Kick-off: palm-sized folding camera quadcopter

Our toy and hobby customers want a mini foldable quadcopter that beginners can carry in a coat pocket and fly at once. We plan 200,000 a year.

Folded, with its propellers on, it must go into a 90 x 90 x 40 mm carton insert. Flying mass is at most 60 g. It carries nothing beyond its own cameras.

It must hover for 9 minutes on a charge, from a 3.7 V supply at a mean draw of 11 W, and must still climb at the end of the charge. Owners will buy spare batteries, so the battery changes by hand, without tools, and can't be connected the wrong way round. It recharges in under two hours from the 5 V micro-USB lead already in our cartons.

The main camera is set by hand anywhere between level and straight down, and stays there in flight. A second view looks straight down all the time. The picture, VGA at 25 frames a second, goes to a phone 30 m away; the handset must work at 80 m. The pilot has to tell nose from tail in dim light.

Beginners crash. An arm struck from the nose or tail should give way and be set right by hand. A blocked rotor must lose its power within 0.2 s. Use is indoors or in calm air, at 5 to 35 °C. The electric toy standard, EN IEC 62115, applies.

We are a consumer electronics maker. In house we have plastics and rubber moulding, stamping, turning, printing, die-cutting, circuit board assembly and final assembly. Outside we can call on suppliers of castings, springs, wire forms, fasteners, motors, cells, optics, cables and connectors.

**Design reasoning**

**Lift, and the energy for it**

The flight time fixes the cell. 11 W for 9 minutes is 1.65 Wh, and at 3.7 V that is 446 mAh. I take a 450 mAh pouch cell, 35 x 20 x 7 mm. It leaves almost no reserve, so the rest of the craft has to be light. My budget is 50 g against the 60 g allowed: about 15 g of battery in its case, 16 g in four arms with motors and propellers, 14 g of shells and screws, and the rest boards and cameras.

The carton insert argues for folding arms. Four fixed rotors inside 90 x 90 mm could be at most 45 mm across, touching each other and covering the body. Hover power for a given thrust goes as one over the diameter, so against 52 mm propellers they need 52/45 = 1.16 times the power. That is about 12.7 W, and 7.9 minutes. With arms that fold, 52 mm propellers stand about 78 mm apart across the craft and 75 mm along it.

Each rotor carries 12.5 g in hover. I use 7 x 16 mm coreless brushed motors with the propeller pressed straight on the 1 mm shaft. At 0.75 mN·m per ampere, 1.35 A gives 1.0 mN·m at full throttle. My estimate is 20 g of thrust per rotor on a full cell and 16 g at 3.5 V, so 80/50 = 1.6 and 64/50 = 1.3 times the weight. At the full 60 g the last figure would be only 1.07, so the mass budget matters more than the limit. A geared motor could turn a slower propeller, but its can sits beside the shaft and widens the pod. The folded pods already pass with less than 1 mm between their outermost features.

**Four arms that pass each other**

Each arm is 21 mm from pivot to rotor. The front pair swings back through 122° and the rear pair forward through 110°. With all four at one height, the front blades would run into the rear hubs. I set the front arms 4 mm higher; their blades then clear the rear hubs, by about 0.4 mm at the low trailing edge. The front pods stand on 4 mm TPE feet to make up the height, and the rear pods stand on their own tips. The rear blades lie level with the front motor sleeves, so the front arms must fold first and unfold last.

The arm turns on a 3.4 mm post moulded into the chassis, between an ear of the chassis and an ear of the top shell. A 1.4 x 6 mm screw draws the shells together on the post, not on the arm, which keeps 0.1 mm of end play. Clamping the arm with the screw would give friction, but it would change with every turn of the screwdriver. Instead a leaf, 4 mm wide and 0.9 mm thick, hangs from each upper ear, and two teeth on the arm click into its groove, one open and one folded. The teeth lie a little further apart than the fold angle, so each presses the arm against its stop.

In flight the pivot sees the motor's reaction, 1.0 mN·m, or 3.6 A x 0.75 = 2.7 mN·m at stall. To let go, the leaf bends 0.35 mm. That takes about 2 N, and 2 N x tan(40° + 17° friction) x 3.6 mm = 11 mN·m; with rubbing at the post I expect nearer 15. At the rotor that is 0.7 N, easy for a finger and soft in a crash. The leaf strains 1.5 x 0.9 x 0.35 / 6.5² = 1.1 %. That is all that handbooks allow ABS repeatedly (60 % of 1.8 %), with nothing left for the root's notch and the lasting preload, so the leaf must become thinner and wider.

The motor goes into the arm's sleeve from below, so thrust pushes it against the sleeve's 1.1 mm roof. In a sleeve open at the top, thrust would pull on the press fit. A separate cup closes the pod and snaps on by a loop. Notches in the sleeve and windows in the cup let air reach the can. The leads rise inside the cup, run in a channel under the arm, pass the pivot with slack and go through a slotted guide post that keeps them off the seam and the leaf.

**Cell, boards and cameras in one body**

The body is 80 mm long with the battery home. The battery slides in from the tail under a deck; the flight board is above the deck and the video board below the battery. A hatch with loose wires would also allow a change by hand, but leaves a plug to be forced. Here two 1 mm pins mate as the pack goes home. They lie 1.2 mm above the pack's mid-height, so an upturned pack can't connect. A springy tongue in the bay's floor catches the pack, and a lip 2 mm below the hull gives the fingers a hold.

The charger sits in the pack, behind a partition from the pouch and with vents above and below. It gives 290 mA, so 450/290 = 1.6 h, with a little more for the taper.

The flight board carries controller, sensors, handset radio and a low-side transistor for each motor, with a shunt under it. The controller cuts the motors when one draws over 2 A for 0.1 s. Four stalled motors draw about 11 A; the cell gives 25 x 0.45 = 11.25 A and its connector is rated at 12 A. The boards add up to 0.5 A, too much for this cell; the larger one asked for below, and its connector, must suit the measured draw. The video board has its own WiFi processor and aerial, and a converter holds its 3.3 V as the cell sags. Vents lie under it.

The front camera hangs on two trunnions under the nose. A detent would allow only fixed angles; two silicone O-rings, 1 mm thick in 0.8 mm gaps, hold any angle. The second camera sits in the belly cover. Two white lamps in the nose mark the front. From behind only their absence would tell, so a red one shines out of the tail. It stands on two stiff legs soldered under the flight board's rear edge, and needs no plug. The top shell has a notch for it, open at the seam, which the mould forms without a slide.

**Making and assembling it**

At 200,000 a year all the rigid plastic pieces are injection moulded, with 1.1 mm as the usual wall and about 1° of draft. Shells, arms and cases are ABS; the propellers are polypropylene, which bends in a crash. Most pieces come from plain two-plate moulds. The chassis needs a slide for each lamp recess, and the cup one for each window. Boards are reflowed, and foam pads die-cut. Motors, cell, cameras, connectors, lamps, rings and screws are bought.

The white lamps go into the chassis first. Both cameras and the video board are plugged together on the open belly cover, which is then screwed on. The flight board follows with the red lamp on it, then the finished arms drop onto their posts and are plugged in. The top shell slips down over the red lamp, and its four screws close everything, the propellers are pressed on, and the battery slides in last. For service, those four screws open the craft again.

**Against the brief**

- Volume: the processes suit 200,000 a year, but cavities, cycle times and assembly hours have to be worked out; not costed.
- Folded size: met, about 80 x 79 x 35 mm, once the blades are turned in by hand. The pods are only 57 mm wide, but the rear blades stand out beyond them. The battery case has no room for a larger cell, so pack and body must grow, within the 10 mm left in length and 5 mm in height.
- Mass: 50 g estimated, met on paper; to be weighed. The guards and the larger cell's extra weight must fit into the 10 g left.
- Supply and flight time: 3.7 V met. By estimate the motors draw 2.9 A x 3.7 V = 10.7 W, and boards and lamps 1 W more, which is over 11 W: missed. 1.665 Wh / 11.7 W = 8.5 minutes, with the cell run flat: missed. The blades are up to 0.9 mm thick so that they fill, which costs some efficiency. A flat cell can't also climb, so a larger one has to be worked out that still holds 3.5 V after 9 minutes with guards on the rotors; it costs weight and charging time. At 60 g the craft would draw about 10.7 x (60/50)^1.5 + 1 = 15 W, and more with the guards' drag, so the rotors must also save over a quarter of the power; whether they can has to be tested.
- Climb at the end of the charge: missed, as the cell is flat before the 9 minutes are up. At 3.5 V the rotors lift 1.3 times the weight by estimate; to be tested. Guards and a larger cell bring it nearer the 1.07 at 60 g, too little for an estimate that leaves out the guards' drag, so the rotors must also lift more.
- Battery polarity: met, as an upturned socket lies 2 x 1.2 = 2.4 mm off the 1 mm pins. Change by hand: no tools, but the latch strains 1.5 x 1.1 x 0.8 / 9.5² = 1.5 % each time, too much for ABS: missed. Its tongue must become longer or thinner, and the pull be worked out.
- Charging: 1.6 hours and the taper, by estimate; to be tested. In two hours 290 mA gives at most 580 mAh, so the larger cell needs more charging current, and the charger's heat beside the pouch must then be tested.
- Camera range, level to straight down: met, with stops at 0° and 90°. The second camera always faces straight down: met, but the two share one bus, so the phone shows one view at a time; whether that is enough must be asked of the buyer. Holding in flight: to be tested.
- 25 VGA frames a second, 30 m and 80 m: to be tested.
- Nose from tail in dim light: to be tested. The white lamps shine forward and outward, the red one backward.
- Arms that give way: front arms struck from the nose and rear arms struck from the tail should, at about 0.8 N along the craft; to be tested. Struck the other way, an arm is held by its open stop: missed. The fork must open past that position, with the detent holding the arm both ways; how steady it then stands in flight has to be tested. A blow from above or below also goes into the pivot.
- Blocked rotor: 0.1 s set; to be tested. Below 2/3.6 = 56 % drive it may never reach the 2 A, so that limit must fall with the drive. This and the power button on the roof work through software, with no separate safety circuit: missed. A cut-out that needs no software must take the power off the motors, for a blocked rotor and for the button; its circuit has to be worked out.
- 5 to 35 °C: to be tested. The video board may run 40 K above the air. At 35 °C that is 75 °C, under 4 mm from a pouch usually limited to 60 °C; a heat shield between them has to be worked out.
- EN IEC 62115: to be tested. The propellers have no guards: missed. They can cut a finger or hurt an eye, so each rotor must get a guard that folds or unclips for the insert; its shape and its hold on the arm have to be worked out. The model below has none of the changes asked for in this text yet, and all of them hold up its release.

design.py (build123d, millimetres) builds the pieces and their assembly, and ends with product, the parts list, where each made piece names the folder of its shop programs. Its other words: bodies: what moves as one, the first standing still; joins: how the copies of a body hold; joints: a tree, each at 0 in the pose drawn; holds_by: the pair that keeps a setting, or hand, or load; stops: copies that meet at the end of a range; followers: pushed along until they touch; cables: drawn only; order: each copy with the way it comes from, and how far; show: about six seconds of the product at work; comes_out: pulls right out; limbs: a latch, tab or flap that bends as part of its piece; yearly: how many are made in a year; spec: the ratings, loads, sizes and flows of such a product; drives: what moves each axis; tools: tool points with their payload; balances: it walks, flies, swims or balances. Part 1 of 3:

FILE: design.py
"""Palm-sized folding camera quadcopter. The nose points to -y, the craft's left is +x."""

from functools import cache
from math import atan2, cos, degrees, radians, sin, tan

from build123d import *


DRAFT = 1.0
SLOPE = tan(radians(DRAFT))
PIN_SLOPE = tan(radians(0.6))
WALL = 1.1
PLAY = 0.2
LEAD_IN = 0.3
SLIT = 0.8  # frees a springy finger
SIDES = (1, -1)

# Screws: tapping 1.4, pan head, cross recess
SCREW_D = 1.4
HEAD_D, HEAD_H = 2.7, 1.15
PIVOT_SCREW_L = 6
BODY_SCREW_L = 5
PILOT_D = 1.1
CLEAR_D = 1.6
BOSS_D = 3.4
PEG_D = 1.4

# Body in plan (x, y), left half, nose to tail
NOSE_Y, TAIL_Y = -40.4, 37.6
WAIST_X = 13.9
NOSE_CORNER = (9.8, -39.4)
FRONT_SHOULDER = ((17.7, -32.3), (17.7, -13.6))
WAIST = ((WAIST_X, -10), (WAIST_X, 13.9))
REAR_SHOULDER = ((16.7, 16.9), (16.7, 32.8))
TAIL_CORNER = (11.2, TAIL_Y)
WIDEST_Z = 20

# Roof: a band curved lengthwise, between two sloping facets
CROWN_Y, CROWN_Z, CROWN_R = -16, 30.7, 330
FACET_X = 17
ROOF_ROWS = ((-42, 9.7, 28.2), (-26, 10.1, 29.0), (-10, 10.3, 28.6), (6, 9.8, 26.8), (22, 9.2, 24.9), (38, 8.5, 23.6))  # y, half the band, height at FACET_X
ROOF_WALL = 1.2

# Seam between top shell and chassis
SEAM_REAR_Z, SEAM_FRONT_Z = 19.7, 22
SEAM_RISE_Y = (6, -9)
SEAM_NOSE_Y = -30.6
SEAM_GAP = 0.03

# Nose and eyes
NOSE_ROWS = ((31, -0.9, 1.1), (23.8, 1.2, 0.2), (18, 8.1, 0.2))  # z, how far the nose is set back there, and how far its middle bulges
EYE_WALL = 1.9
EYE = ((-3.8, 0), (-3.1, 1.3), (4.4, 2.1), (4.8, 0.9), (2.4, -1.5), (-2.6, -1.6))  # about the lamp
EYE_DEPTH = 0.9
LAMP_ALONG, LAMP_Z, LAMP_ANGLE = 4.3, 25.9, 45
LAMP_D, LAMP_L, LAMP_FLANGE_D, LAMP_FLANGE_T = 3, 2.9, 3.8, 0.8  # 3 mm LED

# Power tongue
TONGUE = ((2.2, 14), (2.2, 10.8), (5.3, 5.5), (1.5, -0.2))
TONGUE_SLOT = 0.5
BUTTON_Y = 5.5
SYMBOL_R, SYMBOL_LINE, SYMBOL_DEPTH = 1.7, 0.5, 0.2
BUTTON_POST_D = 1.8
HOLD_DOWN_RIBS = ((0, 19.6), (5.5, 32.6), (-5.5, 32.6))  # x and front end; they roof the battery behind the deck
HOLD_DOWN_T, HOLD_DOWN_RAMP = 0.9, 2.6

# Chassis
DECK_Z = 18.5  # underside of the deck
HULL_Z = 6.7
HULL_FRONT_Y = -20
DECK_END_Y = 14.5  # the deck ends and the battery floor begins
BAY_X = 12.3
RAIL_X = 8
SIDE_RAIL_H, SIDE_RAIL_RAMP = 1.8, 20  # they steer the battery
DECK_RAMP = (1.6, 0.5)  # length and rise, under the rear edge
SHOULDER_UNDERSIDE = ((13.4, 16.8), (16.9, 16), (19.4, 14.5))  # y and z, from the waist down to the rear ear
DECK_WINDOW = ((3.8, 7.3), (-18.2, -11))  # x and y; the video plug passes through it
LIP_TOP_Z = 21.3
BELLY_SCREW_FRONT = (9.5, -17.2)
BELLY_SCREW_REAR = (RAIL_X, 18)
PILLAR_D, PILLAR_CORE_D, PILLAR_CORE_Z = 3.8, 1.6, 12.4

# Folding joints. Heights are those of the rear arms; the front arms stand STEP higher, on feet.
STEP = 4
FRONT_PIVOT, FRONT_OPEN = (21.5, -26.5), -32
REAR_PIVOT, REAR_OPEN = (20.5, 27.5), 29
FRONT_FOLD, REAR_FOLD = 122, 110  # folded, the rear pod lies just behind the front one
EAR_R, EAR_TOP_R, EAR_LONG = 5, 3.4, 10
EAR_Z = (14.5, 22.9, 24)  # bottom, foot of the chamfer, top
FORK_Z = (16.2, 20.6)  # the window that the arm swings in
SINK_D, SINK_Z = 2.9, 22.4
DIMPLE_AT, DIMPLE_D = (-3.1, -1.6), 1.1
EAR_FACET = (5.6, 7.4)  # behind the pivot: the ear's top slopes down to its shoulder
RIM_NUBS, NUB_D = ((2.7, -3.5), (-1, -4.4), (-2.5, -4.4)), 0.9  # on the lower ear, just under the swinging arm
RIM_NOTCH_AT, RIM_NOTCH_W = -3.7, 1
POST_D, POST_TOP_Z = 3.4, 21.3
PIVOT_PLAY, END_PLAY = 0.1, 0.1  # across the post and along it
THRUST_Z = 15.8
NECK_D, ROOT_Z = 5.8, THRUST_Z + END_PLAY / 2

# Detent: a leaf hangs from each upper ear, and two teeth on the arm's neck click into its groove, one open and one folded
DETENT_ANGLE, DETENT_FLANK = 158, 40
DETENT_DEPTH, DETENT_PRELOAD = 0.2, 0.15  # the arm lets go at about 15 mN m
TOOTH_R, TOOTH_LAND, TOOTH_Z = 3.65, 0.25, (16.8, 17.8)  # above these heights the tooth slopes back to the neck, and leads the leaf in
LEAF_R = TOOTH_R - DETENT_DEPTH - DETENT_PRELOAD
LEAF_W, LEAF_T, LEAF_TIP_Z = 4, 0.9, 15.9
LEAF_EDGE_R, LEAF_ROOT_R = 0.4, 0.6  # along its edges, and all round its root
LEAF_GROOVE_W, LEAF_GROOVE_DEPTH, LEAF_GROOVE_Z = 1.1, 0.3, 18.2

# Lead guide: a slotted post inside each fork keeps the motor's leads off seam and leaf, and lets their slack slide into the body
GUIDE_AT, GUIDE_W, GUIDE_H = (5, 3.6), 3.8, 3  # inboard of the pivot and toward the waist; width; depth of the slot
GUIDE_Z = {"front": 21.5, "rear": 18.8}  # floor of the slot

# Arm and motor pod
ARM_L, ARM_W = 21, 6
BEAM_Z = (16.7, 17.8, 20.4, 21.2)  # bottom, top of the upright flank, flat by the root, crest
BEAM_FLAT_L = 10
CHANNEL = ((1.35, 16), (1.3, 17.6), (0.9, 18.9))  # half width and z of the lead channel
LEAD_EXIT = 4  # through the flank, under the ear
LEAD_CLIPS, CLIP_GAP = (8, 13.5), 0.55  # pairs of ribs pinch the leads in the channel
SLEEVE_D = 9
SLEEVE_TOP_Z, SLEEVE_HOLE_D = 25.5, 4.2
NOTCH_W, NOTCH_R, NOTCH_Z = 1.9, 3.3, 22.9
NOTCH_BEVEL_R, COLLAR_H = 3.7, 0.6
CUP_TOP_Z = 19.8
CUP = ((4.8, CUP_TOP_Z), (4.7, 14), (4.55, 8.2), (2.2, 0))  # radius and z
CUP_WINDOW_W, CUP_WINDOW_Z, CUP_RECESS_R = 2.8, (8.4, 13.4, 15.8), 4.4
BULGE = ((-2.4, 3.15, BEAM_Z[0] - 0.1), (-2.4, 3.05, 8.2), (-0.5, 1.7, 0.8))  # centre, radius, z
GROOVE = ((-3.25, 1.2, 17), (-3.25, 1.1, 8.2), (-1.0, 1.0, 3.6))  # for the leads
LUG_W, LUG_Z, LUG_BARB = 3.2, (16.8, 19.3), 0.35
LOOP_R, LOOP_PLAY = 4.5, 0.1
LOOP_T, LOOP_LEG_W = 0.9, 1.2
LOOP_ROOT_Z = 21.6
FOOT_D, FOOT_NECK_D = 5.4, 3.8
FOOT_STEM_D, FOOT_STEM_L, FOOT_HOLE_D, FOOT_BARB = 2.4, 2.2, 2.3, 0.3

# Coreless motor 7 x 16, ordered with 28 AWG leads
MOTOR_D, MOTOR_L, SHAFT_D, SHAFT_L, MOTOR_NOSE_D = 7, 16, 1.0, 5, 2.5
MOTOR_TOP_Z = SLEEVE_TOP_Z - WALL
MOTOR_FOOT_Z = MOTOR_TOP_Z - MOTOR_L
MOTOR_RIBS_D, MOTOR_RIB_R = MOTOR_D - 0.1, 0.3  # four crush ribs grip the can

# Propeller
HUB_Z, HUB_H, HUB_D = 26, 5, 3.3
HUB_BORE_D, HUB_VENT_D = SHAFT_D - 0.05, 0.7  # the motor maker's fit for a pressed-on propeller
HUB_BORE_L = MOTOR_TOP_Z + SHAFT_L - HUB_Z
BLADE_Z = 2.4  # above the foot of the hub
BLADE = ((0.9, 1.0, 1.0, 1.3, 0.9), (2.5, 1.7, 2.0, 1.9, 0.9), (5, 2.5, 3.0, 2.0, 0.9), (10, 2.9, 3.8, 1.9, 0.9), (16, 2.7, 3.6, 1.5, 0.9),
         (21, 2.15, 2.75, 1.0, 0.85), (24.5, 1.55, 1.95, 0.65, 0.8), (26, 1.0, 1.25, 0.4, 0.5))  # radius, leading edge, trailing edge, rise between them, thickness
AEROFOIL = ((0, 0), (0.1, 0.75), (0.35, 1), (0.7, 0.9), (1, 0))  # share of the chord from the leading edge, and of the thickness beyond that of the edges
BLADE_EDGE, BLADE_CAMBER = 0.2, 0.05  # between their thin edges the blades are thicker, so that they fill

# Tilting camera
CAMERA_AT = (0, -25, 11.8)
CAMERA_W, CAMERA_H, CAMERA_FACE = 13.2, 10, 4.2  # the face lies ahead of the tilt axis
CAMERA_TILT = 90
CAMERA_PEGS = (5.3, 3.2)
TRUNNION_D, SHOULDER_D = 2.6, 4.4
SADDLE_X = (8.6, 10, 11.1)  # saddle, cheek, outside
RING_BORE, RING_CORD, RING_GAP = 2.5, 1, 0.8  # an O-ring between each shoulder and its saddle holds the tilt
CHEEK_R = 2.8
RING_LEAD_IN = (0.4, 0.8)  # depth and height, on saddles and prongs
MODULE_W, MODULE_T, LENS_D, LENS_L = 7.5, 3, 4.6, 1.4  # camera module 7.5 x 7.5
FLEX_W = 5.5
CAMERA_SOCKET, CAMERA_PLUG_T = (7, 2.6, 0.8), 0.4  # board to board, 0.5 mm pitch, 20 ways: width, depth, height; the stiffened end of the flex

# Belly cover
BELLY_Z, BELLY_KNEE_Z, BELLY_X = 3, 5.6, 11.6
BELLY_RIBS_Y = (-11, 0, 11)
BELLY_SEAT_Z, BELLY_LUG_Z = 5.7, 4.5
DOWN_CAMERA_AT = (0, 9.3, 4.5)
VENT_W, VENT_PITCH = 1, 2.2
BELLY_VENTS = ((-6.8, 9.5, range(-4, 5)), (8.8, 7, (-4, -3, 3, 4)))  # y, length and places: under the video board, and beside the downward camera

# Boards
BOARD_T = 0.8
FLIGHT_Z = 22.9
FLIGHT_X, FLIGHT_WING_X = 12, 15
FLIGHT_Y = (-23, -15.5, 19)  # front, end of the wings, rear
FLIGHT_SCREWS = ((-9.3, -9), (9.3, 9))
FLIGHT_PEGS = ((9.3, -9), (-9.3, 9))
FLIGHT_TOP_Z = FLIGHT_Z + BOARD_T
TAIL_LAMP_AT, TAIL_LAMP_LEG = (2.75, TAIL_Y - WALL - 0.15, FLIGHT_Z - 0.25), 18.5  # its legs lie on pads under the board's rear edge
SWITCH_L, SWITCH_W, SWITCH_H, PLUNGER_D, PLUNGER_H, SWITCH_TRAVEL = 4.2, 3.2, 1.8, 2.0, 0.7, 0.25
BAROMETER_AT, PAD_W, PAD_T = (-7.5, -1.5), 5, 5
MOTOR_SOCKET, MOTOR_PITCH = (5.8, 4.4, 2.8), 2  # 2 ways: width, depth, height
LAMP_SOCKET = (4, 4.2, 2.9)  # 1 mm pitch, 2 ways
VIDEO_SOCKET = (5, 4.2, 2.9)  # 1 mm pitch, 3 ways
SOCKET_WALL, PLUG_OUT, PLUG_GRIP = 0.45, 1.6, 0.03
FRONT_SOCKET_X, REAR_SOCKET_X, LAMP_SOCKET_X, VIDEO_SOCKET_X = 10.7, 8, -3.5, 3
HEADER_Y, HEADER_PITCH, HEADER_PIN_D = -16, 2.5, 1  # battery connector with round 1 mm pins
HEADER_W, HEADER_T, HEADER_REACH = 5, 2.5, 4.5
FLIGHT_AERIAL_AT = (-2.4, 17.8)
HEADER_HOLE_D, LEAD_HOLE_D = 1.2, 0.6
TAPE, FOAM_CORNER_R = (12, 4, 1), 1
VIDEO_Z = BELLY_Z + WALL + TAPE[2]
VIDEO_X, VIDEO_TAB_X = 10, 6.5
VIDEO_Y = (-17.5, -14.3, 4.5)  # front of the tab, front, rear
VIDEO_WING = (5.4, 13)  # inner edge and rear end, beside the downward camera
CAMERA_SOCKETS_Y = (-14.6, 1.6)  # each over a strip of tape
CAMERA_SOCKET_ANGLES = (0, 180)  # both cameras have the same plug; one flex comes from the nose, the other from the tail
VIDEO_LEADS_AT = ((8.3, -9.3), (8.3, -11), (8.3, -12.7))
VIDEO_AERIAL_AT = (-8.3, -12.7)

# Battery
CASE_W, CASE_FLOOR = 23, 1  # floor and roof are thinner than the walls
CASE_Y = (-14.5, 39.6)
CASE_Z = (8.7, 13.5, 18.4)  # bottom, joint, top
CASE_PLAY, CASE_CHAMFER = 0.1, 0.5  # all round, to the rails and ribs of the bay
CASE_PEG = (8, 34.4)
CASE_VENTS = ((31, 3, range(-2, 3)), (33, 6, (-2, -1, 1, 2)))  # y, length and places: under the charger and over it
GRIP_Z, GRIP_T, GRIP_EAR = 4.7, 1.1, 1  # the lip hangs 2 under the hull, and an ear stands out on each side
CELL_T, CELL_W, CELL_L, CELL_SEAL_L = 7, 20, 35, 3  # 702035 pouch cell; the case leaves it 0.7 to swell
CELL_BOARD_L, CELL_BOARD_Z = 5, (1.7, 5.3)  # its protection board lies on the sealed end, between pouch and charger
CELL_Y, CELL_END_PLAY = -9.1, 0.25
LATCH_W, LATCH_Y = 12, (25.5, 35, 36.9)  # root, crest and tip of the tongue in the chassis's floor
LATCH_CREST_Z, LATCH_CATCH, LATCH_PRELOAD = CASE_Z[0] - 0.05, 0.8, 0.2
LATCH_TOOTH_W, LATCH_FLANK, LATCH_RAMP = 8, 50, 30  # the pack comes out at 5 to 9 N
CHARGER_X, CHARGER_Y, CHARGER_Z = 10, (29.3, 38.4), 11.4
CHARGER_LEAD_AT = (6, 31)
USB_W, USB_L, USB_H = 7.5, 5, 2.6  # micro-USB B socket
CELL_SOCKET, CELL_FLANGE_T, CELL_FLANGE_W = (5.1, 4, 2.5), 0.8, 6.7
SOCKET_TAIL_Y, SOCKET_TAIL_L = 2.9, 1.5  # a solder tail on each side
CONTACT_Z = CASE_Z[1] + CELL_SOCKET[2] / 2  # above the middle, so that a pack put in upside down can't mate
LEAD_D, MOTOR_LEAD_D, CELL_LEAD_D, FLEX_T = 0.55, 0.6, 1.0, 0.15

UP = (Align.CENTER, Align.CENTER, Align.MIN)
DOWN = (Align.CENTER, Align.CENTER, Align.MAX)

# The four corners: side, pivot, open angle on the left side, lift, seam height, hand (1 folds clockwise)
CORNERS = {
    "front left": (1, FRONT_PIVOT, FRONT_OPEN, STEP, SEAM_FRONT_Z, -1),
    "rear right": (-1, REAR_PIVOT, REAR_OPEN, 0, SEAM_REAR_Z, -1),
    "front right": (-1, FRONT_PIVOT, FRONT_OPEN, STEP, SEAM_FRONT_Z, 1),
    "rear left": (1, REAR_PIVOT, REAR_OPEN, 0, SEAM_REAR_Z, 1),
}
BLADES_AT = {"front left": 56, "rear right": 53, "front right": 135, "rear left": 135}


def heading(corner):
    side, _, angle, *_ = CORNERS[corner]
    return angle if side > 0 else 180 - angle


def end_of(corner):
    return corner.split()[0]


def fold_of(corner):
    return FRONT_FOLD if end_of(corner) == "front" else REAR_FOLD


def pivot_place(corner):
    side, (x, y), _, lift, *_ = CORNERS[corner]
    return Location((side * x, y, lift), (0, 0, heading(corner)))


def pod_place(corner, z=0):
    return pivot_place(corner) * Pos(ARM_L, 0, z)


def at_corner(shape, corner):
    """A feature drawn for a clockwise fold, put at its corner."""
    return pivot_place(corner) * (shape if CORNERS[corner][5] > 0 else shape.mirror(Plane.XZ))


def both(x, y, z=0):
    return [(side * x, y, z) for side in SIDES]


def mirrored(points):
    return [*points, *((-x, y) for x, y in reversed(points))]


def block(x, y, z):
    """The box between three pairs of limits."""
    return Solid.make_box(*(abs(b - a) for a, b in (x, y, z)), Plane((min(x), min(y), min(z))))


def drafted(face, z_from, z_to, neutral=None, angle=DRAFT):
    """The face drawn out from z_from to z_to: narrower toward z_to, and of true size at neutral."""
    way = 1 if z_to > z_from else -1
    solid = Solid.extrude(Pos(0, 0, z_from) * face, (0, 0, z_to - z_from))
    flanks = [f for f in solid.faces() if abs(f.normal_at().Z) < 0.5]
    return solid.draft(flanks, Plane((0, 0, z_from if neutral is None else neutral), z_dir=(0, 0, way)), angle)


def rib(x, y, z_from, z_to, angle=DRAFT):
    """A drafted rib between two pairs of limits, of true size at its free end z_to."""
    return drafted(Face(Wire.make_polygon([(min(x), min(y)), (max(x), min(y)), (max(x), max(y)), (min(x), max(y))])), z_from, z_to, z_to, angle)


def pin(x, y, d, z_from, z_to, lead_in=0.0):
    """A drafted boss, peg or core pin, of diameter d at its free end z_to."""
    way, r = (1 if z_to > z_from else -1), d / 2
    tip = [(r, z_to - way * lead_in), (r - lead_in, z_to)] if lead_in else [(r, z_to)]
    return Pos(x, y) * turned([(0, z_from), (r + abs(z_to - z_from) * PIN_SLOPE, z_from), *tip, (0, z_to)])


def bore(x, y, d, z_mouth, z_end, lead_in=LEAD_IN):
    """A plain hole with a lead-in at its mouth."""
    way, r = (1 if z_end > z_mouth else -1), d / 2
    return Pos(x, y) * turned([(0, z_mouth), (r + lead_in, z_mouth), (r, z_mouth + way * lead_in), (r, z_end), (0, z_end)])


def seat(x, y, d, z_mouth, z_end, grip):
    """A drafted hole with a lead-in, plain over its last stretch."""
    way, r = (1 if z_end > z_mouth else -1), d / 2
    mouth = r + (abs(z_end - z_mouth) - grip) * PIN_SLOPE
    return Pos(x, y) * turned([(0, z_mouth), (mouth + LEAD_IN, z_mouth), (mouth, z_mouth + way * LEAD_IN), (r, z_end - way * grip), (r, z_end), (0, z_end)])


def turned(profile, arc=360):
    return Solid.revolve(Face(Wire.make_polygon([(r, 0, z) for r, z in profile])), arc, Axis.Z)


def across(profile, x0, x1):
    """A (y, z) outline drawn out from x0 to x1."""
    return Solid.extrude(Face(Wire.make_polygon([(x0, y, z) for y, z in profile])), (x1 - x0, 0, 0))


def lengthwise(profile, y0, y1):
    """An (x, z) outline drawn out from y0 to y1."""
    return Solid.extrude(Face(Wire.make_polygon([(x, y0, z) for x, z in profile])), (0, y1 - y0, 0))


def vents(y, length, places, z_from, z_to):
    """A row of slots, side by side."""
    with BuildPart() as slots:
        with BuildSketch(Plane.XY.offset(z_from)):
            with Locations(*((k * VENT_PITCH, y) for k in places)):
                SlotOverall(length, VENT_W, rotation=90)
        extrude(amount=z_to - z_from)
    return slots.part


def roof_z(y):
    return CROWN_Z - (y - CROWN_Y) ** 2 / (2 * CROWN_R)


def on_roof(x, y, drop):
    """Square to the roof's band, and drop under its outside."""
    return Location((x, y, roof_z(y) - drop), (degrees((CROWN_Y - y) / CROWN_R), 0, 0))


@cache
def roof(drop=0.0):
    """All that lies under the roof, lowered by drop."""
    with BuildPart() as solid:
        for y, band, facet_z in ROOF_ROWS:
            top = roof_z(y)
            edge = top + (facet_z - top) * (FACET_X + 3 - band) / (FACET_X - band)
            with BuildSketch(Plane.XZ.offset(-y)):
                Polygon(*mirrored([(FACET_X + 3, -2), (FACET_X + 3, edge - drop), (band, top - drop)]), align=None)
        loft()
    return solid.part


@cache
def plan(inset=0.0, nose_out=0.0):
    """The body's outline, set in by inset; nose_out draws the nose further forward."""
    (x, y), (sx, sy) = NOSE_CORNER, FRONT_SHOULDER[0]
    half = [(x, y - nose_out), (sx, sy - nose_out), FRONT_SHOULDER[1], *WAIST, *REAR_SHOULDER, TAIL_CORNER]
    with BuildSketch() as sketch:
        with BuildLine():
            Polyline(*mirrored(half))
            ThreePointArc((-x, y - nose_out), (0, NOSE_Y - nose_out), half[0])
        make_face()
        if inset:
            offset(amount=-inset, kind=Kind.INTERSECTION)
    return sketch.face()


FACET_ANGLE = degrees(atan2(FRONT_SHOULDER[0][1] - NOSE_CORNER[1], FRONT_SHOULDER[0][0] - NOSE_CORNER[0]))


@cache
def behind_nose(inset=0.0):
    """All that lies behind the leaning nose and the chin, set in by inset."""
    x, y = NOSE_CORNER
    slant = tan(radians(FACET_ANGLE))
    corner_x = x - inset * (EYE_WALL / cos(radians(FACET_ANGLE)) - 1) / slant
    half = [(corner_x, y + inset), (26, y + inset + (26 - corner_x) * slant), (26, 60)]
    rows = [(z + 0.7 * inset, back, bulge) for z, back, bulge in NOSE_ROWS]
    with BuildPart() as solid:
        for z, back, bulge in (*rows, (0, *rows[-1][1:])):
            with BuildSketch(Plane((0, back, z))):
                with BuildLine():
                    Polyline(*mirrored(half))
                    ThreePointArc((-corner_x, y + inset), (0, y + inset - bulge), half[0])
                make_face()
        loft(ruled=True)
    return solid.part


@cache
def under_seam(shift=0.0):
    """All that lies under the S-curved seam, raised by shift."""
    rear, front = SEAM_REAR_Z + shift, SEAM_FRONT_Z + shift
    with BuildPart() as solid:
        with BuildSketch(Plane.YZ):
            with BuildLine():
                Spline((SEAM_RISE_Y[0], rear), (SEAM_RISE_Y[1], front), tangents=((-1, 0), (-1, 0)))
                Polyline((SEAM_RISE_Y[1], front), (-90, front), (-90, -40), (90, -40), (90, rear), (SEAM_RISE_Y[0], rear))
            make_face()
        extrude(amount=70, both=True)
    return solid.part


def ear_form(profile, long=EAR_LONG):
    """An ear: the (radius, z) profile turned round the pivot and run straight back into the body."""
    with BuildPart() as ear:
        with BuildSketch(Plane.YZ):
            Polygon(*mirrored(profile), align=None)
        extrude(amount=-long)
        add(Rot(0, 0, -90) * turned([(0, profile[0][1]), *profile, (0, profile[-1][1])], 180))
    return ear.part


def over_facet(drop=0.0):
    (start, end), (_, shoulder, top) = EAR_FACET, EAR_Z
    low = top - (top - shoulder) * (EAR_LONG + 1 - start) / (end - start)
    return lengthwise([(-start, top - drop), (-EAR_LONG - 1, low - drop), (-EAR_LONG - 1, top + 1), (-start, top + 1)], -EAR_R - 1, EAR_R + 1)


@cache
def ear_skin(seam):
    bottom, shoulder, top = EAR_Z
    return ear_form([(EAR_R - 0.5, bottom), (EAR_R - 0.08, bottom + 0.5), (EAR_R, seam), (EAR_R - 0.08, shoulder), (EAR_TOP_R, top)]) - over_facet()


@cache
def ear_room(seam, wall=WALL):
    bottom, shoulder, top = EAR_Z
    r = EAR_R - wall
    return ear_form([(r - 0.08, bottom + wall + 0.1), (r, seam), (r - 0.08, shoulder - wall / 2), (EAR_TOP_R - wall / 3, top - wall)], EAR_LONG - 1) - over_facet(1.2 * wall)


def fork_window(corner, z0=FORK_Z[0], z1=FORK_Z[1]):
    """What the arm sweeps; its two edges are the open and the folded stop."""
    half, way = ARM_W / 2, Vector(1, 0).rotate(Axis.Z, -fold_of(corner))
    edge = Vector(way.Y, -way.X) * half
    outline = [(0, half), (8, half), (8, -12), edge + way * 13, edge, (0, 0)]
    return Solid.extrude(Pos(0, 0, z0) * Face(Wire.make_polygon(outline)), (0, 0, z1 - z0))


def tongue_slot():
    """The slot round the power tongue, in plan."""
    with BuildSketch() as sketch:
        with BuildLine():
            FilletPolyline(*mirrored(TONGUE), radius=1.6)
            offset(amount=TONGUE_SLOT / 2)
        make_face()
    return sketch.sketch


def power_symbol():
    with BuildSketch() as sketch:
        with Locations((0, BUTTON_Y)):
            Circle(SYMBOL_R + SYMBOL_LINE / 2)
            Circle(SYMBOL_R - SYMBOL_LINE / 2, mode=Mode.SUBTRACT)
        with Locations((0, BUTTON_Y - SYMBOL_R)):
            Rectangle(4 * SYMBOL_LINE, 1.6, mode=Mode.SUBTRACT)
            SlotOverall(2.2, SYMBOL_LINE, rotation=90)
    return sketch.sketch


def top_room(wall=WALL):
    return drafted(plan(wall), 15, 33, WIDEST_Z) & roof(ROOF_WALL * wall / WALL)


BUTTON_POST_Z = FLIGHT_TOP_Z + SWITCH_H + PLUNGER_H + PLAY


def seams():
    """Each corner with the height of its seam above its own lift."""
    return [(corner, seam - lift) for corner, (*_, lift, seam, _) in CORNERS.items()]


def at_pivots(shape):
    return [at_corner(shape, corner) for corner in CORNERS]


def upper_window(corner):
    """In the top shell the window's open edge follows the arm's sloping flank."""
    return fork_window(corner) - across([(ARM_W / 2 + PLAY, BEAM_Z[1]), (ARM_W / 2 + PLAY, BEAM_Z[3]), (1.8, BEAM_Z[3])], 0, 9)


def upper_ear(corner, seam):
    return ear_skin(seam) - upper_window(corner) - block((-12, 12), (-12, 12), (0, seam + SEAM_GAP))


def under_lid():
    """Over the nose only the roof is left, as a lid; the side walls end on the slope of the chin."""
    knee, low = NOSE_ROWS[1][0], SEAM_FRONT_Z - 0.5
    return across([(SEAM_NOSE_Y, 33), (SEAM_NOSE_Y, knee), (SEAM_NOSE_Y + 1.8, low), (-45, low), (-45, 33)], -19, 19)


def detent_leaf():
    """Hangs from the ceiling of the upper ear on a rounded root; its tip is chamfered, and grooved for the arm's teeth."""
    half, mouth, ceiling, foot = LEAF_W / 2, LEAF_GROOVE_W / 2, EAR_Z[2] - WALL, LEAF_ROOT_R + 0.15
    floor, before = mouth - LEAF_GROOVE_DEPTH / tan(radians(DETENT_FLANK)), mouth + 0.2 / tan(radians(DETENT_FLANK))
    with BuildPart() as leaf:
        with BuildSketch(mode=Mode.PRIVATE) as section:
            with Locations((LEAF_R + LEAF_T / 2, 0)):
                RectangleRounded(LEAF_T, LEAF_W, LEAF_EDGE_R)
        add(drafted(section.sketch.face(), ceiling, LEAF_TIP_Z, LEAF_TIP_Z, DRAFT / 2))
        add(block((LEAF_R - foot, LEAF_R + LEAF_T + foot), (-half - foot, half + foot), (ceiling, ceiling + 0.2)))
        fillet(leaf.faces().filter_by(Plane.XY).sort_by(Axis.Z)[1].inner_wires()[0].edges(), LEAF_ROOT_R)
        add(lengthwise([(LEAF_R + LEAD_IN, LEAF_TIP_Z), (LEAF_R - 0.2, LEAF_TIP_Z + LEAD_IN + 0.2), (LEAF_R - 0.2, LEAF_TIP_Z)], -LEAF_W, LEAF_W), mode=Mode.SUBTRACT)
        with BuildSketch(Plane.XY.offset(LEAF_TIP_Z)):
            Polygon((LEAF_R - 0.2, -before), (LEAF_R + LEAF_GROOVE_DEPTH, -floor), (LEAF_R + LEAF_GROOVE_DEPTH, floor), (LEAF_R - 0.2, before), align=None)
        extrude(amount=LEAF_GROOVE_Z - LEAF_TIP_Z, mode=Mode.SUBTRACT)
    return leaf.part.rotate(Axis.Z, DETENT_ANGLE)


def pivot_boss():
    """Holds the arm down; its flat leaves a slit beside the detent's leaf."""
    flat = block((LEAF_R - SLIT, NECK_D), (-NECK_D, NECK_D), (0, CROWN_Z)).rotate(Axis.Z, DETENT_ANGLE)
    return pin(0, 0, NECK_D, EAR_Z[2] - 0.5, BEAM_Z[2] + END_PLAY / 2) - flat


def hold_down_rib(x, y):
    """Its rear end slopes up to the tail's edge, and leads the battery in."""
    low, end = CASE_Z[2] + CASE_PLAY, TAIL_Y - WALL / 2
    ramp = across([(end - HOLD_DOWN_RAMP, low), (end + 0.2, low), (end + 0.2, SEAM_REAR_Z + 0.4)], x - 1, x + 1)
    return (rib((x - HOLD_DOWN_T / 2, x + HOLD_DOWN_T / 2), (y, end), CROWN_Z, low, DRAFT / 2) & roof(ROOF_WALL / 2)) - ramp


def tail_notch():
    """Open at the seam, so that the shell slips down over the tail lamp."""
    (x, y, z), r = TAIL_LAMP_AT, LAMP_D / 2 + 0.05
    return Pos(x, 0, z) * lengthwise(mirrored([(r + 0.3, -3.5), (r + 0.05, -2), (r, 0.42 * r), (0.42 * r, r)]), y - 0.5, TAIL_Y + 1)


def make_top_shell():
    with BuildPart() as shell:
        add(drafted(plan(), 15, 33, WIDEST_Z))
        add(roof(), mode=Mode.INTERSECT)
        add(under_seam(SEAM_GAP), mode=Mode.SUBTRACT)
        add(under_lid() & roof(ROOF_WALL), mode=Mode.SUBTRACT)
        add([at_corner(upper_ear(corner, seam), corner) for corner, seam in seams()])
        add(top_room(), mode=Mode.SUBTRACT)
        add([at_corner(ear_room(seam), corner) for corner, seam in seams()], mode=Mode.SUBTRACT)
        # pivot bosses and detent leaves; sockets, screw sinks and dimples
        add(at_pivots(pivot_boss()) + [leaf - top_room() for leaf in at_pivots(detent_leaf())])
        socket_r, clear_r, sink_r, mouth = POST_D / 2 + 0.01, CLEAR_D / 2, SINK_D / 2, BEAM_Z[2]
        screw_hole = turned([(0, mouth), (socket_r + LEAD_IN, mouth), (socket_r, mouth + LEAD_IN), (socket_r, POST_TOP_Z), (clear_r, POST_TOP_Z),
                             (clear_r, SINK_Z), (sink_r, SINK_Z), (sink_r + 0.03, EAR_Z[2]), (0, EAR_Z[2])])
        add(at_pivots(screw_hole) + at_pivots(pin(*DIMPLE_AT, DIMPLE_D, EAR_Z[2], EAR_Z[2] - 0.2, 0.15)), mode=Mode.SUBTRACT)
        # power tongue with its moulded symbol
        extrude(Pos(0, 0, CROWN_Z - 4) * tongue_slot(), 5, dir=(0, 0, 1), mode=Mode.SUBTRACT)
        extrude(on_roof(0, BUTTON_Y, SYMBOL_DEPTH) * Pos(0, -BUTTON_Y) * power_symbol(), 1, dir=(0, 0, 1), mode=Mode.SUBTRACT)
        add(tail_notch(), mode=Mode.SUBTRACT)
        # the tongue's post, a lip that locates the lid in the nose, and the ribs that hold the battery down
        add([pin(0, BUTTON_Y, BUTTON_POST_D, roof_z(BUTTON_Y) - 0.6, BUTTON_POST_Z, 0.2),
             rib((-4, 4), (NOSE_Y + 1.9, NOSE_Y + 1.9 + WALL), roof_z(NOSE_Y) - 0.5, roof_z(NOSE_Y) - 2.2),
             *(hold_down_rib(x, y) for x, y in HOLD_DOWN_RIBS)])
    return shell.part


def lamp_plane(side):
    """On the nose facet at the lamp: z looks out, x runs toward the nose on the right side."""
    (x, y), a = FRONT_SHOULDER[0], radians(FACET_ANGLE)
    (z0, back0, _), (z1, back1, _) = NOSE_ROWS[:2]
    back = back0 + (back1 - back0) * (LAMP_Z - z0) / (z1 - z0)
    origin = (side * (x - LAMP_ALONG * cos(a)), y - LAMP_ALONG * sin(a) + back, LAMP_Z)
    look = radians(LAMP_ANGLE)
    return Plane(origin, x_dir=(cos(look), side * sin(look), 0), z_dir=(side * sin(look), -cos(look), 0))


def eye_prism(side, length=2):
    """The slanted outline of an eye, drawn outward from its floor."""
    plane = lamp_plane(side)
    with BuildPart() as prism:
        with BuildSketch(plane.offset(-EYE_DEPTH)) as outline:
            Polygon(*[(-side * u, v) for u, v in EYE][::side], align=None)
            fillet(outline.vertices(), 0.5)
        extrude(amount=length, dir=plane.z_dir)
    return prism.part


def eye_recess(side):
    """The eye, with a collar left round its lamp."""
    with BuildPart() as recess:
        add(eye_prism(side))
        with Locations(lamp_plane(side).offset(-EYE_DEPTH)):
            Cone(LAMP_D / 2 + 1.1, LAMP_D / 2 + 0.6, EYE_DEPTH - 0.3, align=UP, mode=Mode.SUBTRACT)
    return recess.part


def deck_room(wall=WALL):
    """The chassis as seen from above: over the deck, in the rear shoulders and in the tail bay."""
    inside = drafted(plan(wall, 2), 33, 0, WIDEST_Z)
    with BuildPart() as room:
        add(inside & block((-20, 20), (-45, DECK_END_Y), (DECK_Z + wall, 33)))
        add(behind_nose(wall), mode=Mode.INTERSECT)
        floor = [(max(y + wall / 4, DECK_END_Y), z + wall) for y, z in SHOULDER_UNDERSIDE]
        add(inside & across([(DECK_END_Y, 33), *floor, (45, EAR_Z[0] + wall), (45, 33)], -20, 20))
        add(drafted(hull_plan(wall), 33, 0, WIDEST_Z) & block((-20, 20), (DECK_END_Y, 45), (HULL_Z + wall, 33)))
        add(rib((-CASE_W / 2 - PLAY, CASE_W / 2 + PLAY), (30, 45), 33, HULL_Z + wall))
    return room.part


def hull_plan(inset=0.0):
    (x0, y0), (x1, y1) = REAR_SHOULDER[1], TAIL_CORNER
    with BuildSketch() as sketch:
        Polygon(*mirrored([(WAIST_X, HULL_FRONT_Y), (WAIST_X, y0 + (y1 - y0) * (WAIST_X - x0) / (x1 - x0)), TAIL_CORNER]), align=None)
        if inset:
            offset(amount=-inset, kind=Kind.INTERSECTION)
    return sketch.face()


def pivot_post():
    """On its thrust pad, with the screw's pilot hole."""
    r, pad, pilot, end = POST_D / 2, NECK_D / 2 - 0.1, PILOT_D / 2, SINK_Z - PIVOT_SCREW_L - 0.6
    return turned([(0, EAR_Z[0] + 0.5), (pad, EAR_Z[0] + 0.5), (pad, THRUST_Z), (r + 0.03, THRUST_Z), (r - 0.03, POST_TOP_Z - LEAD_IN), (r - LEAD_IN, POST_TOP_Z),
                   (pilot + 0.25, POST_TOP_Z), (pilot + 0.05, POST_TOP_Z - 0.2), (pilot, end), (0, end)])


def rim_notch():
    """In the rim of a rear lower ear, down to its floor."""
    r, floor = RIM_NOTCH_W / 2, EAR_Z[0] + WALL + 0.15
    return lengthwise([(RIM_NOTCH_AT + u, z) for u, z in mirrored([(r / 2, floor), (r, floor + r / 2), (r + 0.02, FORK_Z[0] + 0.1)])], -EAR_R - 0.1, WALL + 0.2 - EAR_R)


def guide_spot(corner):
    """The floor of a lead guide's slot, on the left side."""
    _, (x, y), *_ = CORNERS[corner]
    return x - GUIDE_AT[0] - WALL / 2, y + (GUIDE_AT[1] if y < 0 else -GUIDE_AT[1]), GUIDE_Z[end_of(corner)]


def lead_guide(corner):
    side, (x, y, z), half = CORNERS[corner][0], guide_spot(corner), SLIT / 2
    post = rib((side * (x - WALL / 2), side * (x + WALL / 2)), (y - GUIDE_W / 2, y + GUIDE_W / 2), EAR_Z[0] + CORNERS[corner][3] + 0.5, z + GUIDE_H)
    slot = mirrored([(half, z), (half + 0.05, z + GUIDE_H - 0.6), (half + 0.5, z + GUIDE_H)])
    return post - across([(y + v, h) for v, h in slot], side * (x - WALL), side * (x + WALL))


def lamp_place(side):
    """The face that a lamp's flange bears on."""
    return lamp_plane(side).offset(0.1 - LAMP_L).location


def lamp_hole(side, length=LAMP_L + 2):
    return lamp_place(side) * Pos(0, 0, -0.3) * Solid.make_cylinder(LAMP_D / 2 + 0.03, length)


def lamp_seat(side):
    pad = Rot(-90, 0, 0) * rib((-2.7, 2.7), (1.3 - LAMP_L, -0.06), -3.6, 2.6)
    return lamp_place(side) * pad & behind_nose(0.4) & roof(ROOF_WALL + SEAM_GAP)


def ring_lead_in(side, way):
    """The chamfer on a saddle (way 1) or a prong (-1), over which the friction ring slides in."""
    (_, y, z), x, (deep, high) = CAMERA_AT, SADDLE_X[0], RING_LEAD_IN
    return lengthwise([(side * (x + deep), z), (side * (x - deep), z + 2 * way * high), (side * (x - deep), z)], y - CHEEK_R - 0.5, y + CHEEK_R)


def camera_lug(side):
    """A rounded cheek, and behind it the saddle that takes a trunnion."""
    (_, y, z), (saddle, cheek, outer) = CAMERA_AT, SADDLE_X
    with BuildPart() as lug:
        add(rib((side * cheek, side * outer), (y - CHEEK_R, y + CHEEK_R), DECK_Z + 0.5, z - CHEEK_R + PLAY))
        fillet(lug.edges().filter_by(Axis.X).group_by(Axis.Z)[0], CHEEK_R - 0.1)
        add(rib((side * saddle, side * (cheek + 0.1)), (y - CHEEK_R + 0.2, HULL_FRONT_Y + 0.6), DECK_Z + 0.5, z))
        with BuildSketch(Plane.YZ.offset(side * (cheek - 0.1))):
            with Locations((y, z)):
                Circle((TRUNNION_D + PLAY) / 2)
        extrude(amount=-side * 2, mode=Mode.SUBTRACT)
        add(ring_lead_in(side, 1), mode=Mode.SUBTRACT)
    return lug.part


def side_rail(side, front, rear, z_from, z_to):
    """Fills a corner of the bay, and runs out into the wall behind rear."""
    x, wall_x = CASE_W / 2 + CASE_PLAY, WAIST_X - 0.7
    outline = [(x, front), (x, rear), (wall_x, rear + (wall_x - x) / tan(radians(SIDE_RAIL_RAMP))), (wall_x, front)]
    return drafted(Face(Wire.make_polygon([(side * u, v) for u, v in outline[::-side]])), z_from, z_to, z_to)


def battery_guides(side):
    """A rail on the floor, a side rail beside it, and another under the deck; each starts with a ramp."""
    floor, bottom, end = HULL_Z + 0.5, CASE_Z[0] - CASE_PLAY, TAIL_Y - 0.8
    ramp = across([(end - DECK_RAMP[0], bottom), (end + 0.1, bottom), (end + 0.1, HULL_Z + WALL)], side * (RAIL_X - WALL), side * (RAIL_X + WALL))
    return [rib((side * (RAIL_X - WALL / 2), side * (RAIL_X + WALL / 2)), (BELLY_SCREW_REAR[1], end), floor, bottom) - ramp,
            side_rail(side, DECK_END_Y + 0.1, REAR_SHOULDER[1][1] - 2.5, floor, bottom + SIDE_RAIL_H),
            side_rail(side, CASE_Y[0] + 1, DECK_END_Y - 5.5, DECK_Z + 0.5, DECK_Z - SIDE_RAIL_H)]


def latch_slits():
    """They free a springy tongue in the floor of the tail bay."""
    (root, _, tip), half, z = LATCH_Y, LATCH_W / 2, (HULL_Z - 1, HULL_Z + WALL + 0.1)
    return block((-half - SLIT, half + SLIT), (root, TAIL_Y + 1), z) - block((-half, half), (root, tip), z)


def latch_tooth(y, z_crest, z_foot, way):
    """Its steep holding flank starts at y and looks to way; the other flank is the lead-in."""
    h = abs(z_crest - z_foot)
    profile = [(y + way * h / tan(radians(LATCH_FLANK)), z_foot), (y, z_crest), (y - way * 0.3, z_crest), (y - way * (0.3 + h / tan(radians(LATCH_RAMP))), z_foot)]
    return across(profile, -LATCH_TOOTH_W / 2, LATCH_TOOTH_W / 2)


def header_slot():
    """The deck closes round the battery header and takes the push and pull of the pack; the pins pass behind."""
    half, deep, pins, z = HEADER_W / 2 + 0.15, HEADER_T / 2 + 0.15, (HEADER_PITCH + HEADER_PIN_D) / 2 + PLAY, (DECK_Z - 1, DECK_Z + 2)
    return block((-half, half), (HEADER_Y - deep, HEADER_Y + deep), z) + block((-pins, pins), (HEADER_Y, HEADER_Y + HEADER_REACH + 0.3), z)


def deck_ramp():
    """Leads the battery's nose under the deck."""
    (length, rise), half = DECK_RAMP, CASE_W / 2 + CASE_PLAY
    return across([(DECK_END_Y - length, DECK_Z), (DECK_END_Y, DECK_Z), (DECK_END_Y, DECK_Z + rise)], -half, half)


def nose_zone():
    """Where the chassis rises past the seam: ahead of the top shell's side walls, and between them."""
    within = FRONT_SHOULDER[0][0] - WALL - PLAY - 0.2
    return rib((-19, 19), (-45, SEAM_NOSE_Y - 0.2), DECK_Z, CROWN_Z) + rib((-within, within), (-45, FRONT_PIVOT[1]), DECK_Z, CROWN_Z)


def tub():
    """The chassis's upper part: up to the seam, with the rear shoulders, and the nose rising to the lid."""
    outside = drafted(plan(0, 2), 33, 0, WIDEST_Z)
    with BuildPart() as solid:
        add(outside & under_seam())
        add(across([(-45, 0), (-45, DECK_Z), (WAIST[1][1] - 1, DECK_Z), *SHOULDER_UNDERSIDE, (45, EAR_Z[0]), (45, 0)], -20, 20), mode=Mode.SUBTRACT)
        add(outside & nose_zone() & roof(ROOF_WALL + SEAM_GAP))
        add(behind_nose(), mode=Mode.INTERSECT)
    return solid.part


def bay_room():
    return rib((-BAY_X, BAY_X), (HULL_FRONT_Y + 1.6, DECK_END_Y + 1), 0, DECK_Z) & block((-20, 20), (-45, DECK_END_Y), (0, 33))


def make_chassis():
    _, camera_y, camera_z = CAMERA_AT
    deck, floor = DECK_Z + 0.5, HULL_Z + 0.5
    with BuildPart() as chassis:
        add(tub())
        add(drafted(hull_plan(), deck, HULL_Z, WIDEST_Z))
        add([at_corner(ear_skin(seam) - fork_window(corner) - block((-12, 12), (-12, 12), (seam, 30)), corner) for corner, seam in seams()])
        add(deck_room(), mode=Mode.SUBTRACT)
        add([bay_room(), *(at_corner(ear_room(seam), corner) for corner, seam in seams())], mode=Mode.SUBTRACT)
        # openings in the deck, room for the loop of the camera's flex, slits round the latch
        add([block(*DECK_WINDOW, (DECK_Z - 1, DECK_Z + 2)), header_slot(), deck_ramp(), latch_slits(),
             rib((-FLEX_W / 2 - 0.5, FLEX_W / 2 + 0.5), (HULL_FRONT_Y - 1, HULL_FRONT_Y + 2), HULL_Z - 1, DECK_Z - 1)], mode=Mode.SUBTRACT)
        # nubs and notches on the rims of the lower ears
        add([nub for at in RIM_NUBS for nub in at_pivots(pin(*at, NUB_D, FORK_Z[0] - 0.2, BEAM_Z[0] - 0.1, 0.2))])
        add([at_corner(rim_notch(), corner) for corner in REAR_CORNERS], mode=Mode.SUBTRACT)
        add([*at_pivots(pivot_post()), *(lead_guide(corner) for corner in CORNERS), *(lamp_seat(side) for side in SIDES), *(camera_lug(side) for side in SIDES)])
        # eyes
        add([eye_recess(side) for side in SIDES], mode=Mode.SUBTRACT)
        add([lamp_hole(side) for side in SIDES], mode=Mode.SUBTRACT)
        add([lamp_place(side) * Rot(-90, 0, 0) * rib((-2.1, 2.1), (0, 2), 4, -LAMP_FLANGE_D / 2 - 0.1) for side in SIDES], mode=Mode.SUBTRACT)  # for the flanges
        # battery guides and latch ridge, stop for the level camera, lips that locate the top shell
        stop_y, lip_x = camera_y - CAMERA_FACE + 0.3, WAIST_X - WALL - 0.1
        add([*(guide for side in SIDES for guide in battery_guides(side)),
             latch_tooth(LATCH_Y[1], LATCH_CREST_Z, HULL_Z + WALL, -1),
             rib((-3, 3), (stop_y, stop_y + WALL), deck, camera_z + CAMERA_H / 2 - 0.03),
             *(rib((side * (lip_x - WALL), side * lip_x), (1, 6), deck, LIP_TOP_Z) for side in SIDES)])
        # bosses for the belly cover and the flight board
        front, rear = both(*BELLY_SCREW_FRONT), both(*BELLY_SCREW_REAR)
        add([*(pin(x, y, PILLAR_D, deck, HULL_Z) for x, y, _ in front),
             *(pin(x, y, BOSS_D, floor, CASE_Z[0] - CASE_PLAY) + pin(x, y, BOSS_D, floor, BELLY_LUG_Z, LEAD_IN) for x, y, _ in rear),
             *(pin(x, y, BOSS_D, deck, FLIGHT_Z) for x, y in FLIGHT_SCREWS),
             *(pin(x, y, BOSS_D - 1, deck, FLIGHT_Z) + pin(x, y, PEG_D, FLIGHT_Z, FLIGHT_TOP_Z + 0.5, LEAD_IN) for x, y in FLIGHT_PEGS)])
        add([*(pin(x, y, PILLAR_CORE_D, DECK_Z + WALL, PILLAR_CORE_Z) for x, y, _ in front),
             *(bore(x, y, PILOT_D, HULL_Z, PILLAR_CORE_Z - WALL, 0.2) for x, y, _ in front),
             *(bore(x, y, PILOT_D, BELLY_LUG_Z, CASE_Z[0], 0.2) for x, y, _ in rear),
             *(bore(x, y, PILOT_D, FLIGHT_Z, DECK_Z, 0.2) for x, y in FLIGHT_SCREWS)], mode=Mode.SUBTRACT)
    return chassis.part


def belly_form(wall=0.0):
    """The belly's blister, or the room in it."""
    x, front = WAIST_X - (WIDEST_Z - HULL_Z) * SLOPE, HULL_FRONT_Y + (WIDEST_Z - HULL_Z) * SLOPE
    rows = ((HULL_Z + wall, x - wall + 0.02 * wall, 0), (BELLY_KNEE_Z + 0.4 * wall, x - wall - 0.03, 0.03), (BELLY_Z + wall, BELLY_X - 0.4 * wall, 0.5))
    with BuildPart() as form:
        for z, half, back in rows:
            with BuildSketch(Plane.XY.offset(z)):
                Polygon(*mirrored([(half, front + wall + back), (half, DECK_END_Y + WALL - wall - back)]), align=None)
        loft(ruled=True)
    return form.part

def make_belly_cover():
    (_, cy, cz), (saddle, cheek, _) = CAMERA_AT, SADDLE_X
    floor = BELLY_Z + WALL
    with BuildPart() as cover:
        add(belly_form())
        add(belly_form(WALL), mode=Mode.SUBTRACT)
        for side in SIDES:
            # front screw in a sunk pad, rear screw in a lug
            x, y = BELLY_SCREW_FRONT
            add(pin(side * x, y, 4.9, floor - 0.5, HULL_Z) & belly_form(0.3))
            add(pin(side * x, y, HEAD_D + 0.4, BELLY_Z, BELLY_SEAT_Z), mode=Mode.SUBTRACT)
            add(bore(side * x, y, CLEAR_D, BELLY_SEAT_Z, HULL_Z + 1, 0.1), mode=Mode.SUBTRACT)
            x, y = BELLY_SCREW_REAR
            with BuildSketch(Plane.XY.offset(BELLY_LUG_Z)):
                with Locations((side * x, y)):
                    Circle(BOSS_D / 2 + 0.3)
                    Rectangle(BOSS_D + 0.6, y - DECK_END_Y - 0.4, align=(Align.CENTER, Align.MAX))
                    Circle(CLEAR_D / 2, mode=Mode.SUBTRACT)
            extrude(amount=-WALL)
            add(rib((side * (x - BOSS_D / 2 - 0.3), side * (x + BOSS_D / 2 + 0.3)), (DECK_END_Y + 0.4, DECK_END_Y + WALL), BELLY_LUG_Z, HULL_Z))
            # ribs locate the cover and the video board, and carry the battery
            for y in BELLY_RIBS_Y:
                inner, outer, top = VIDEO_X + 0.15, BAY_X + 0.05, CASE_Z[0] - CASE_PLAY
                profile = [(inner, floor - 0.3), (inner + 0.1, top), (outer - 0.4, top), (outer, top - 0.5), (outer + 0.05, BELLY_KNEE_Z), (BELLY_X - 0.4, floor - 0.3)]
                with BuildSketch(Plane.XZ.offset(-y)):
                    Polygon(*[(side * u, z) for u, z in profile][::side], align=None)
                add(extrude(amount=WALL, both=True, mode=Mode.PRIVATE) & rib((-WAIST_X, WAIST_X), (y - WALL / 2, y + WALL / 2), BELLY_Z, top))
            # prong that closes the camera's saddle
            root = HULL_FRONT_Y + 0.9
            prong = across([(root, BELLY_Z + 1), (root, HULL_Z - 0.1), (HULL_FRONT_Y - 0.1, HULL_Z - 0.1), (HULL_FRONT_Y - 0.2, cz), (cy - CHEEK_R + 0.3, cz),
                            (cy - CHEEK_R + 0.4, cz - 1.7), (cy, cz - CHEEK_R), (HULL_FRONT_Y - 0.5, BELLY_Z + 1)], 0, side * WAIST_X)
            add((prong & rib((side * saddle, side * (saddle + WALL)), (cy - 5, 0), cz, BELLY_Z + 1)) - ring_lead_in(side, -1))
        for row in BELLY_VENTS:
            add(vents(*row, BELLY_Z, floor), mode=Mode.SUBTRACT)
        with BuildSketch(Plane.YZ):
            with Locations((cy, cz)):
                Circle((TRUNNION_D + PLAY) / 2)
        extrude(amount=cheek, both=True, mode=Mode.SUBTRACT)
        # pocket of the downward camera
        x, y, z = DOWN_CAMERA_AT
        half = MODULE_W / 2 + 0.1
        add(pin(x, y, LENS_D + 2, floor - 0.5, z))
        for side in SIDES:
            add(rib((side * half, side * (half + WALL)), (y - 2, y + 2), floor - 0.5, z + 1.8))
        add(bore(x, y, LENS_D + PLAY, BELLY_Z, z + 1), mode=Mode.SUBTRACT)
    return cover.part


def beam_section():
    bottom, flank, flat, crest = BEAM_Z
    half = ARM_W / 2
    with BuildSketch(Plane.YZ) as section:
        with BuildLine():
            Polyline((1.85, flat - 0.3), (half - 0.02, flank), (half, bottom), (-half, bottom), (0.02 - half, flank), (-1.85, flat - 0.3))
            ThreePointArc((-1.85, flat - 0.3), (0, crest), (1.85, flat - 0.3))
        make_face()
    return section.sketch


def sleeve_notches():
    return [Location((ARM_L, 0, 0), (0, 0, a)) * block((NOTCH_R, SLEEVE_D / 2 + 0.3), (-NOTCH_W / 2, NOTCH_W / 2), (NOTCH_Z, SLEEVE_TOP_Z + 1)) for a in range(0, 360, 90)]


def notch_bevels():
    bevel = lengthwise([(NOTCH_BEVEL_R, SLEEVE_TOP_Z), (NOTCH_BEVEL_R + 1.2, SLEEVE_TOP_Z - 1), (NOTCH_BEVEL_R + 1.2, SLEEVE_TOP_Z)], -SLEEVE_D / 2, SLEEVE_D / 2)
    return [Location((ARM_L, 0, 0), (0, 0, a)) * bevel for a in range(0, 360, 90)]


LOOP_Y = ((LUG_W + PLAY) / 2, (LUG_W + PLAY) / 2 + LOOP_LEG_W)  # inside and outside of a leg


def snap_loop():
    """Hangs from the sleeve and snaps over the cup's lug: a stiff bar on two thin legs."""
    bar_z, root_z, root_x, (inner, outer) = LUG_Z[0] - LOOP_PLAY, LOOP_ROOT_Z, MOTOR_D / 2 - 0.1, LOOP_Y
    leg_x, bar_x, low, top = LOOP_R + LOOP_T, LOOP_R + WALL, bar_z - WALL, root_z + WALL
    with BuildPart() as loop:
        with BuildSketch(Plane.YZ) as outline:
            Polygon(*mirrored([(outer, low), (outer - (top - low) * PIN_SLOPE, top)]), align=None)
            fillet(outline.vertices().group_by(Axis.Y)[0], 0.9)
        extrude(amount=bar_x)
        with BuildSketch(Plane.XZ) as leg:
            Polygon((root_x, root_z), (LOOP_R - 0.04, root_z), (LOOP_R, low), (bar_x, low), (bar_x, bar_z), (leg_x, bar_z + 0.8), (leg_x - 0.04, root_z + 0.2), (LOOP_R - 0.2, top), (root_x, top), align=None)
            fillet(leg.vertices().sort_by_distance((LOOP_R, root_z, 0))[0], LOOP_T / 3)
        extrude(amount=outer, both=True, mode=Mode.INTERSECT)
        add(rib((0, bar_x + 1), (-inner, inner), top + 1, bar_z), mode=Mode.SUBTRACT)
    return loop.part


def detent_tooth():
    """On +x, with a lead-in on top."""
    tip, root_r, (high, top) = TOOTH_LAND / 2, NECK_D / 2 - 0.4, TOOTH_Z
    root = tip + (TOOTH_R - root_r) / tan(radians(DETENT_FLANK))
    with BuildPart() as tooth:
        with BuildSketch(Plane.XY.offset(ROOT_Z)):
            Polygon((root_r, -root), (TOOTH_R, -tip), (TOOTH_R, tip), (root_r, root), align=None)
        extrude(amount=top - ROOT_Z)
        add(lengthwise([(TOOTH_R, high), (TOOTH_R, top), (NECK_D / 2 - 0.1, top)], -root, root), mode=Mode.SUBTRACT)
    return tooth.part


def lead_clip(x):
    """Two ribs across the channel, with a lead-in between them."""
    bottom, (half, top) = BEAM_Z[0], (CHANNEL[0][0] + 0.2, CHANNEL[-1][1] + 0.2)
    return block((x, x + WALL), (-half, half), (bottom, top)) - across(mirrored([(CLIP_GAP / 2 + 0.5, bottom), (CLIP_GAP / 2, bottom + 0.6), (CLIP_GAP / 2, top)]), x, x + WALL)


def motor_seat(z_mouth, z_end, z_ribs):
    """A drafted bore with four straight crush ribs, which start with a lead-in at z_ribs."""
    way = 1 if z_end > z_mouth else -1
    with BuildPart() as room:
        add(seat(0, 0, MOTOR_D, z_mouth, z_end, 0.5))
        with PolarLocations(MOTOR_RIBS_D / 2 + MOTOR_RIB_R, 4, 45):
            add(turned([(0, z_ribs), (0.1, z_ribs), (MOTOR_RIB_R, z_ribs + way), (MOTOR_RIB_R, z_end + way), (0, z_end + way)]), mode=Mode.SUBTRACT)
    return room.part


def lead_exit(more=0.0):
    """Opens the beam's flank beside the neck; what stays above it holds the leads down."""
    return block((-1, LEAD_EXIT + more), (-ARM_W / 2 - 1, -CHANNEL[-1][0] + more), (BEAM_Z[0] - 1, CHANNEL[-1][1] + more))


def folding_arm(fold):
    """An arm that folds clockwise through fold degrees."""
    bottom, _, flat, crest = BEAM_Z
    half = ARM_W / 2
    with BuildPart() as arm:
        extrude(beam_section(), ARM_L, dir=(1, 0, 0))
        with BuildSketch(Plane.XZ):  # flat that passes under the ear
            Polygon((0, flat), (BEAM_FLAT_L, flat), (BEAM_FLAT_L + 1.2, crest + 0.1), (0, crest + 0.1), align=None)
        extrude(amount=half, both=True, mode=Mode.SUBTRACT)
        # motor sleeve; its collar reaches down into the cup's slot, and stops short of the snap loop
        with Locations((ARM_L, 0, 0)):
            add(turned([(0, CUP_TOP_Z), (SLEEVE_D / 2 + 0.08, CUP_TOP_Z), (SLEEVE_D / 2 + 0.02, SLEEVE_TOP_Z - 0.3), (SLEEVE_D / 2 - 0.3, SLEEVE_TOP_Z), (0, SLEEVE_TOP_Z)]))
        collar_z = CUP_TOP_Z + COLLAR_H
        collar = block((0, ARM_L - 1), (-half, half), (bottom, collar_z)) + block((0, ARM_L + MOTOR_D / 2), (-ARM_W, ARM_W), (CUP_TOP_Z, collar_z))
        add(pin(ARM_L, 0, 2 * CUP[0][0] - 0.05, bottom, collar_z) & collar)
        with Locations((ARM_L, 0, 0)):
            add(snap_loop())
        gusset = drafted(Face(Wire.make_polygon([(0, -1.5), (1.9, -1.5), (6.4, half), (0, half)])), crest, bottom - 1, bottom)  # steers the leads
        add(across(mirrored(CHANNEL), 1, ARM_L) - gusset, mode=Mode.SUBTRACT)
        add([lead_clip(x) for x in LEAD_CLIPS])
        add(lead_exit(), mode=Mode.SUBTRACT)
        add(Pos(ARM_L) * motor_seat(bottom - 0.5, MOTOR_TOP_Z, CUP_TOP_Z), mode=Mode.SUBTRACT)
        add(pin(ARM_L, 0, SLEEVE_HOLE_D, SLEEVE_TOP_Z, MOTOR_TOP_Z), mode=Mode.SUBTRACT)
        add(sleeve_notches() + notch_bevels(), mode=Mode.SUBTRACT)
        # root: each tooth bears on one flank of the leaf's groove, and so presses the arm against its stop
        add(pin(0, 0, NECK_D, ROOT_Z, flat))
        aside = degrees(((LEAF_GROOVE_W - TOOTH_LAND) / 2 - DETENT_DEPTH / tan(radians(DETENT_FLANK))) / TOOTH_R)
        for angle in (DETENT_ANGLE - aside, DETENT_ANGLE + fold + aside):
            add(detent_tooth(), rotation=(0, 0, angle))
        add(seat(0, 0, POST_D - 0.04 + PIVOT_PLAY, ROOT_Z, flat, 0.5), mode=Mode.SUBTRACT)  # drafted like the post
    return arm.part


def other_hand(piece):
    with BuildPart() as twin:
        add(piece)
        mirror(about=Plane.XZ, mode=Mode.REPLACE)
    return twin.part


def make_front_arm_b():
    return folding_arm(FRONT_FOLD)


def make_front_arm_a():
    return other_hand(make_front_arm_b())
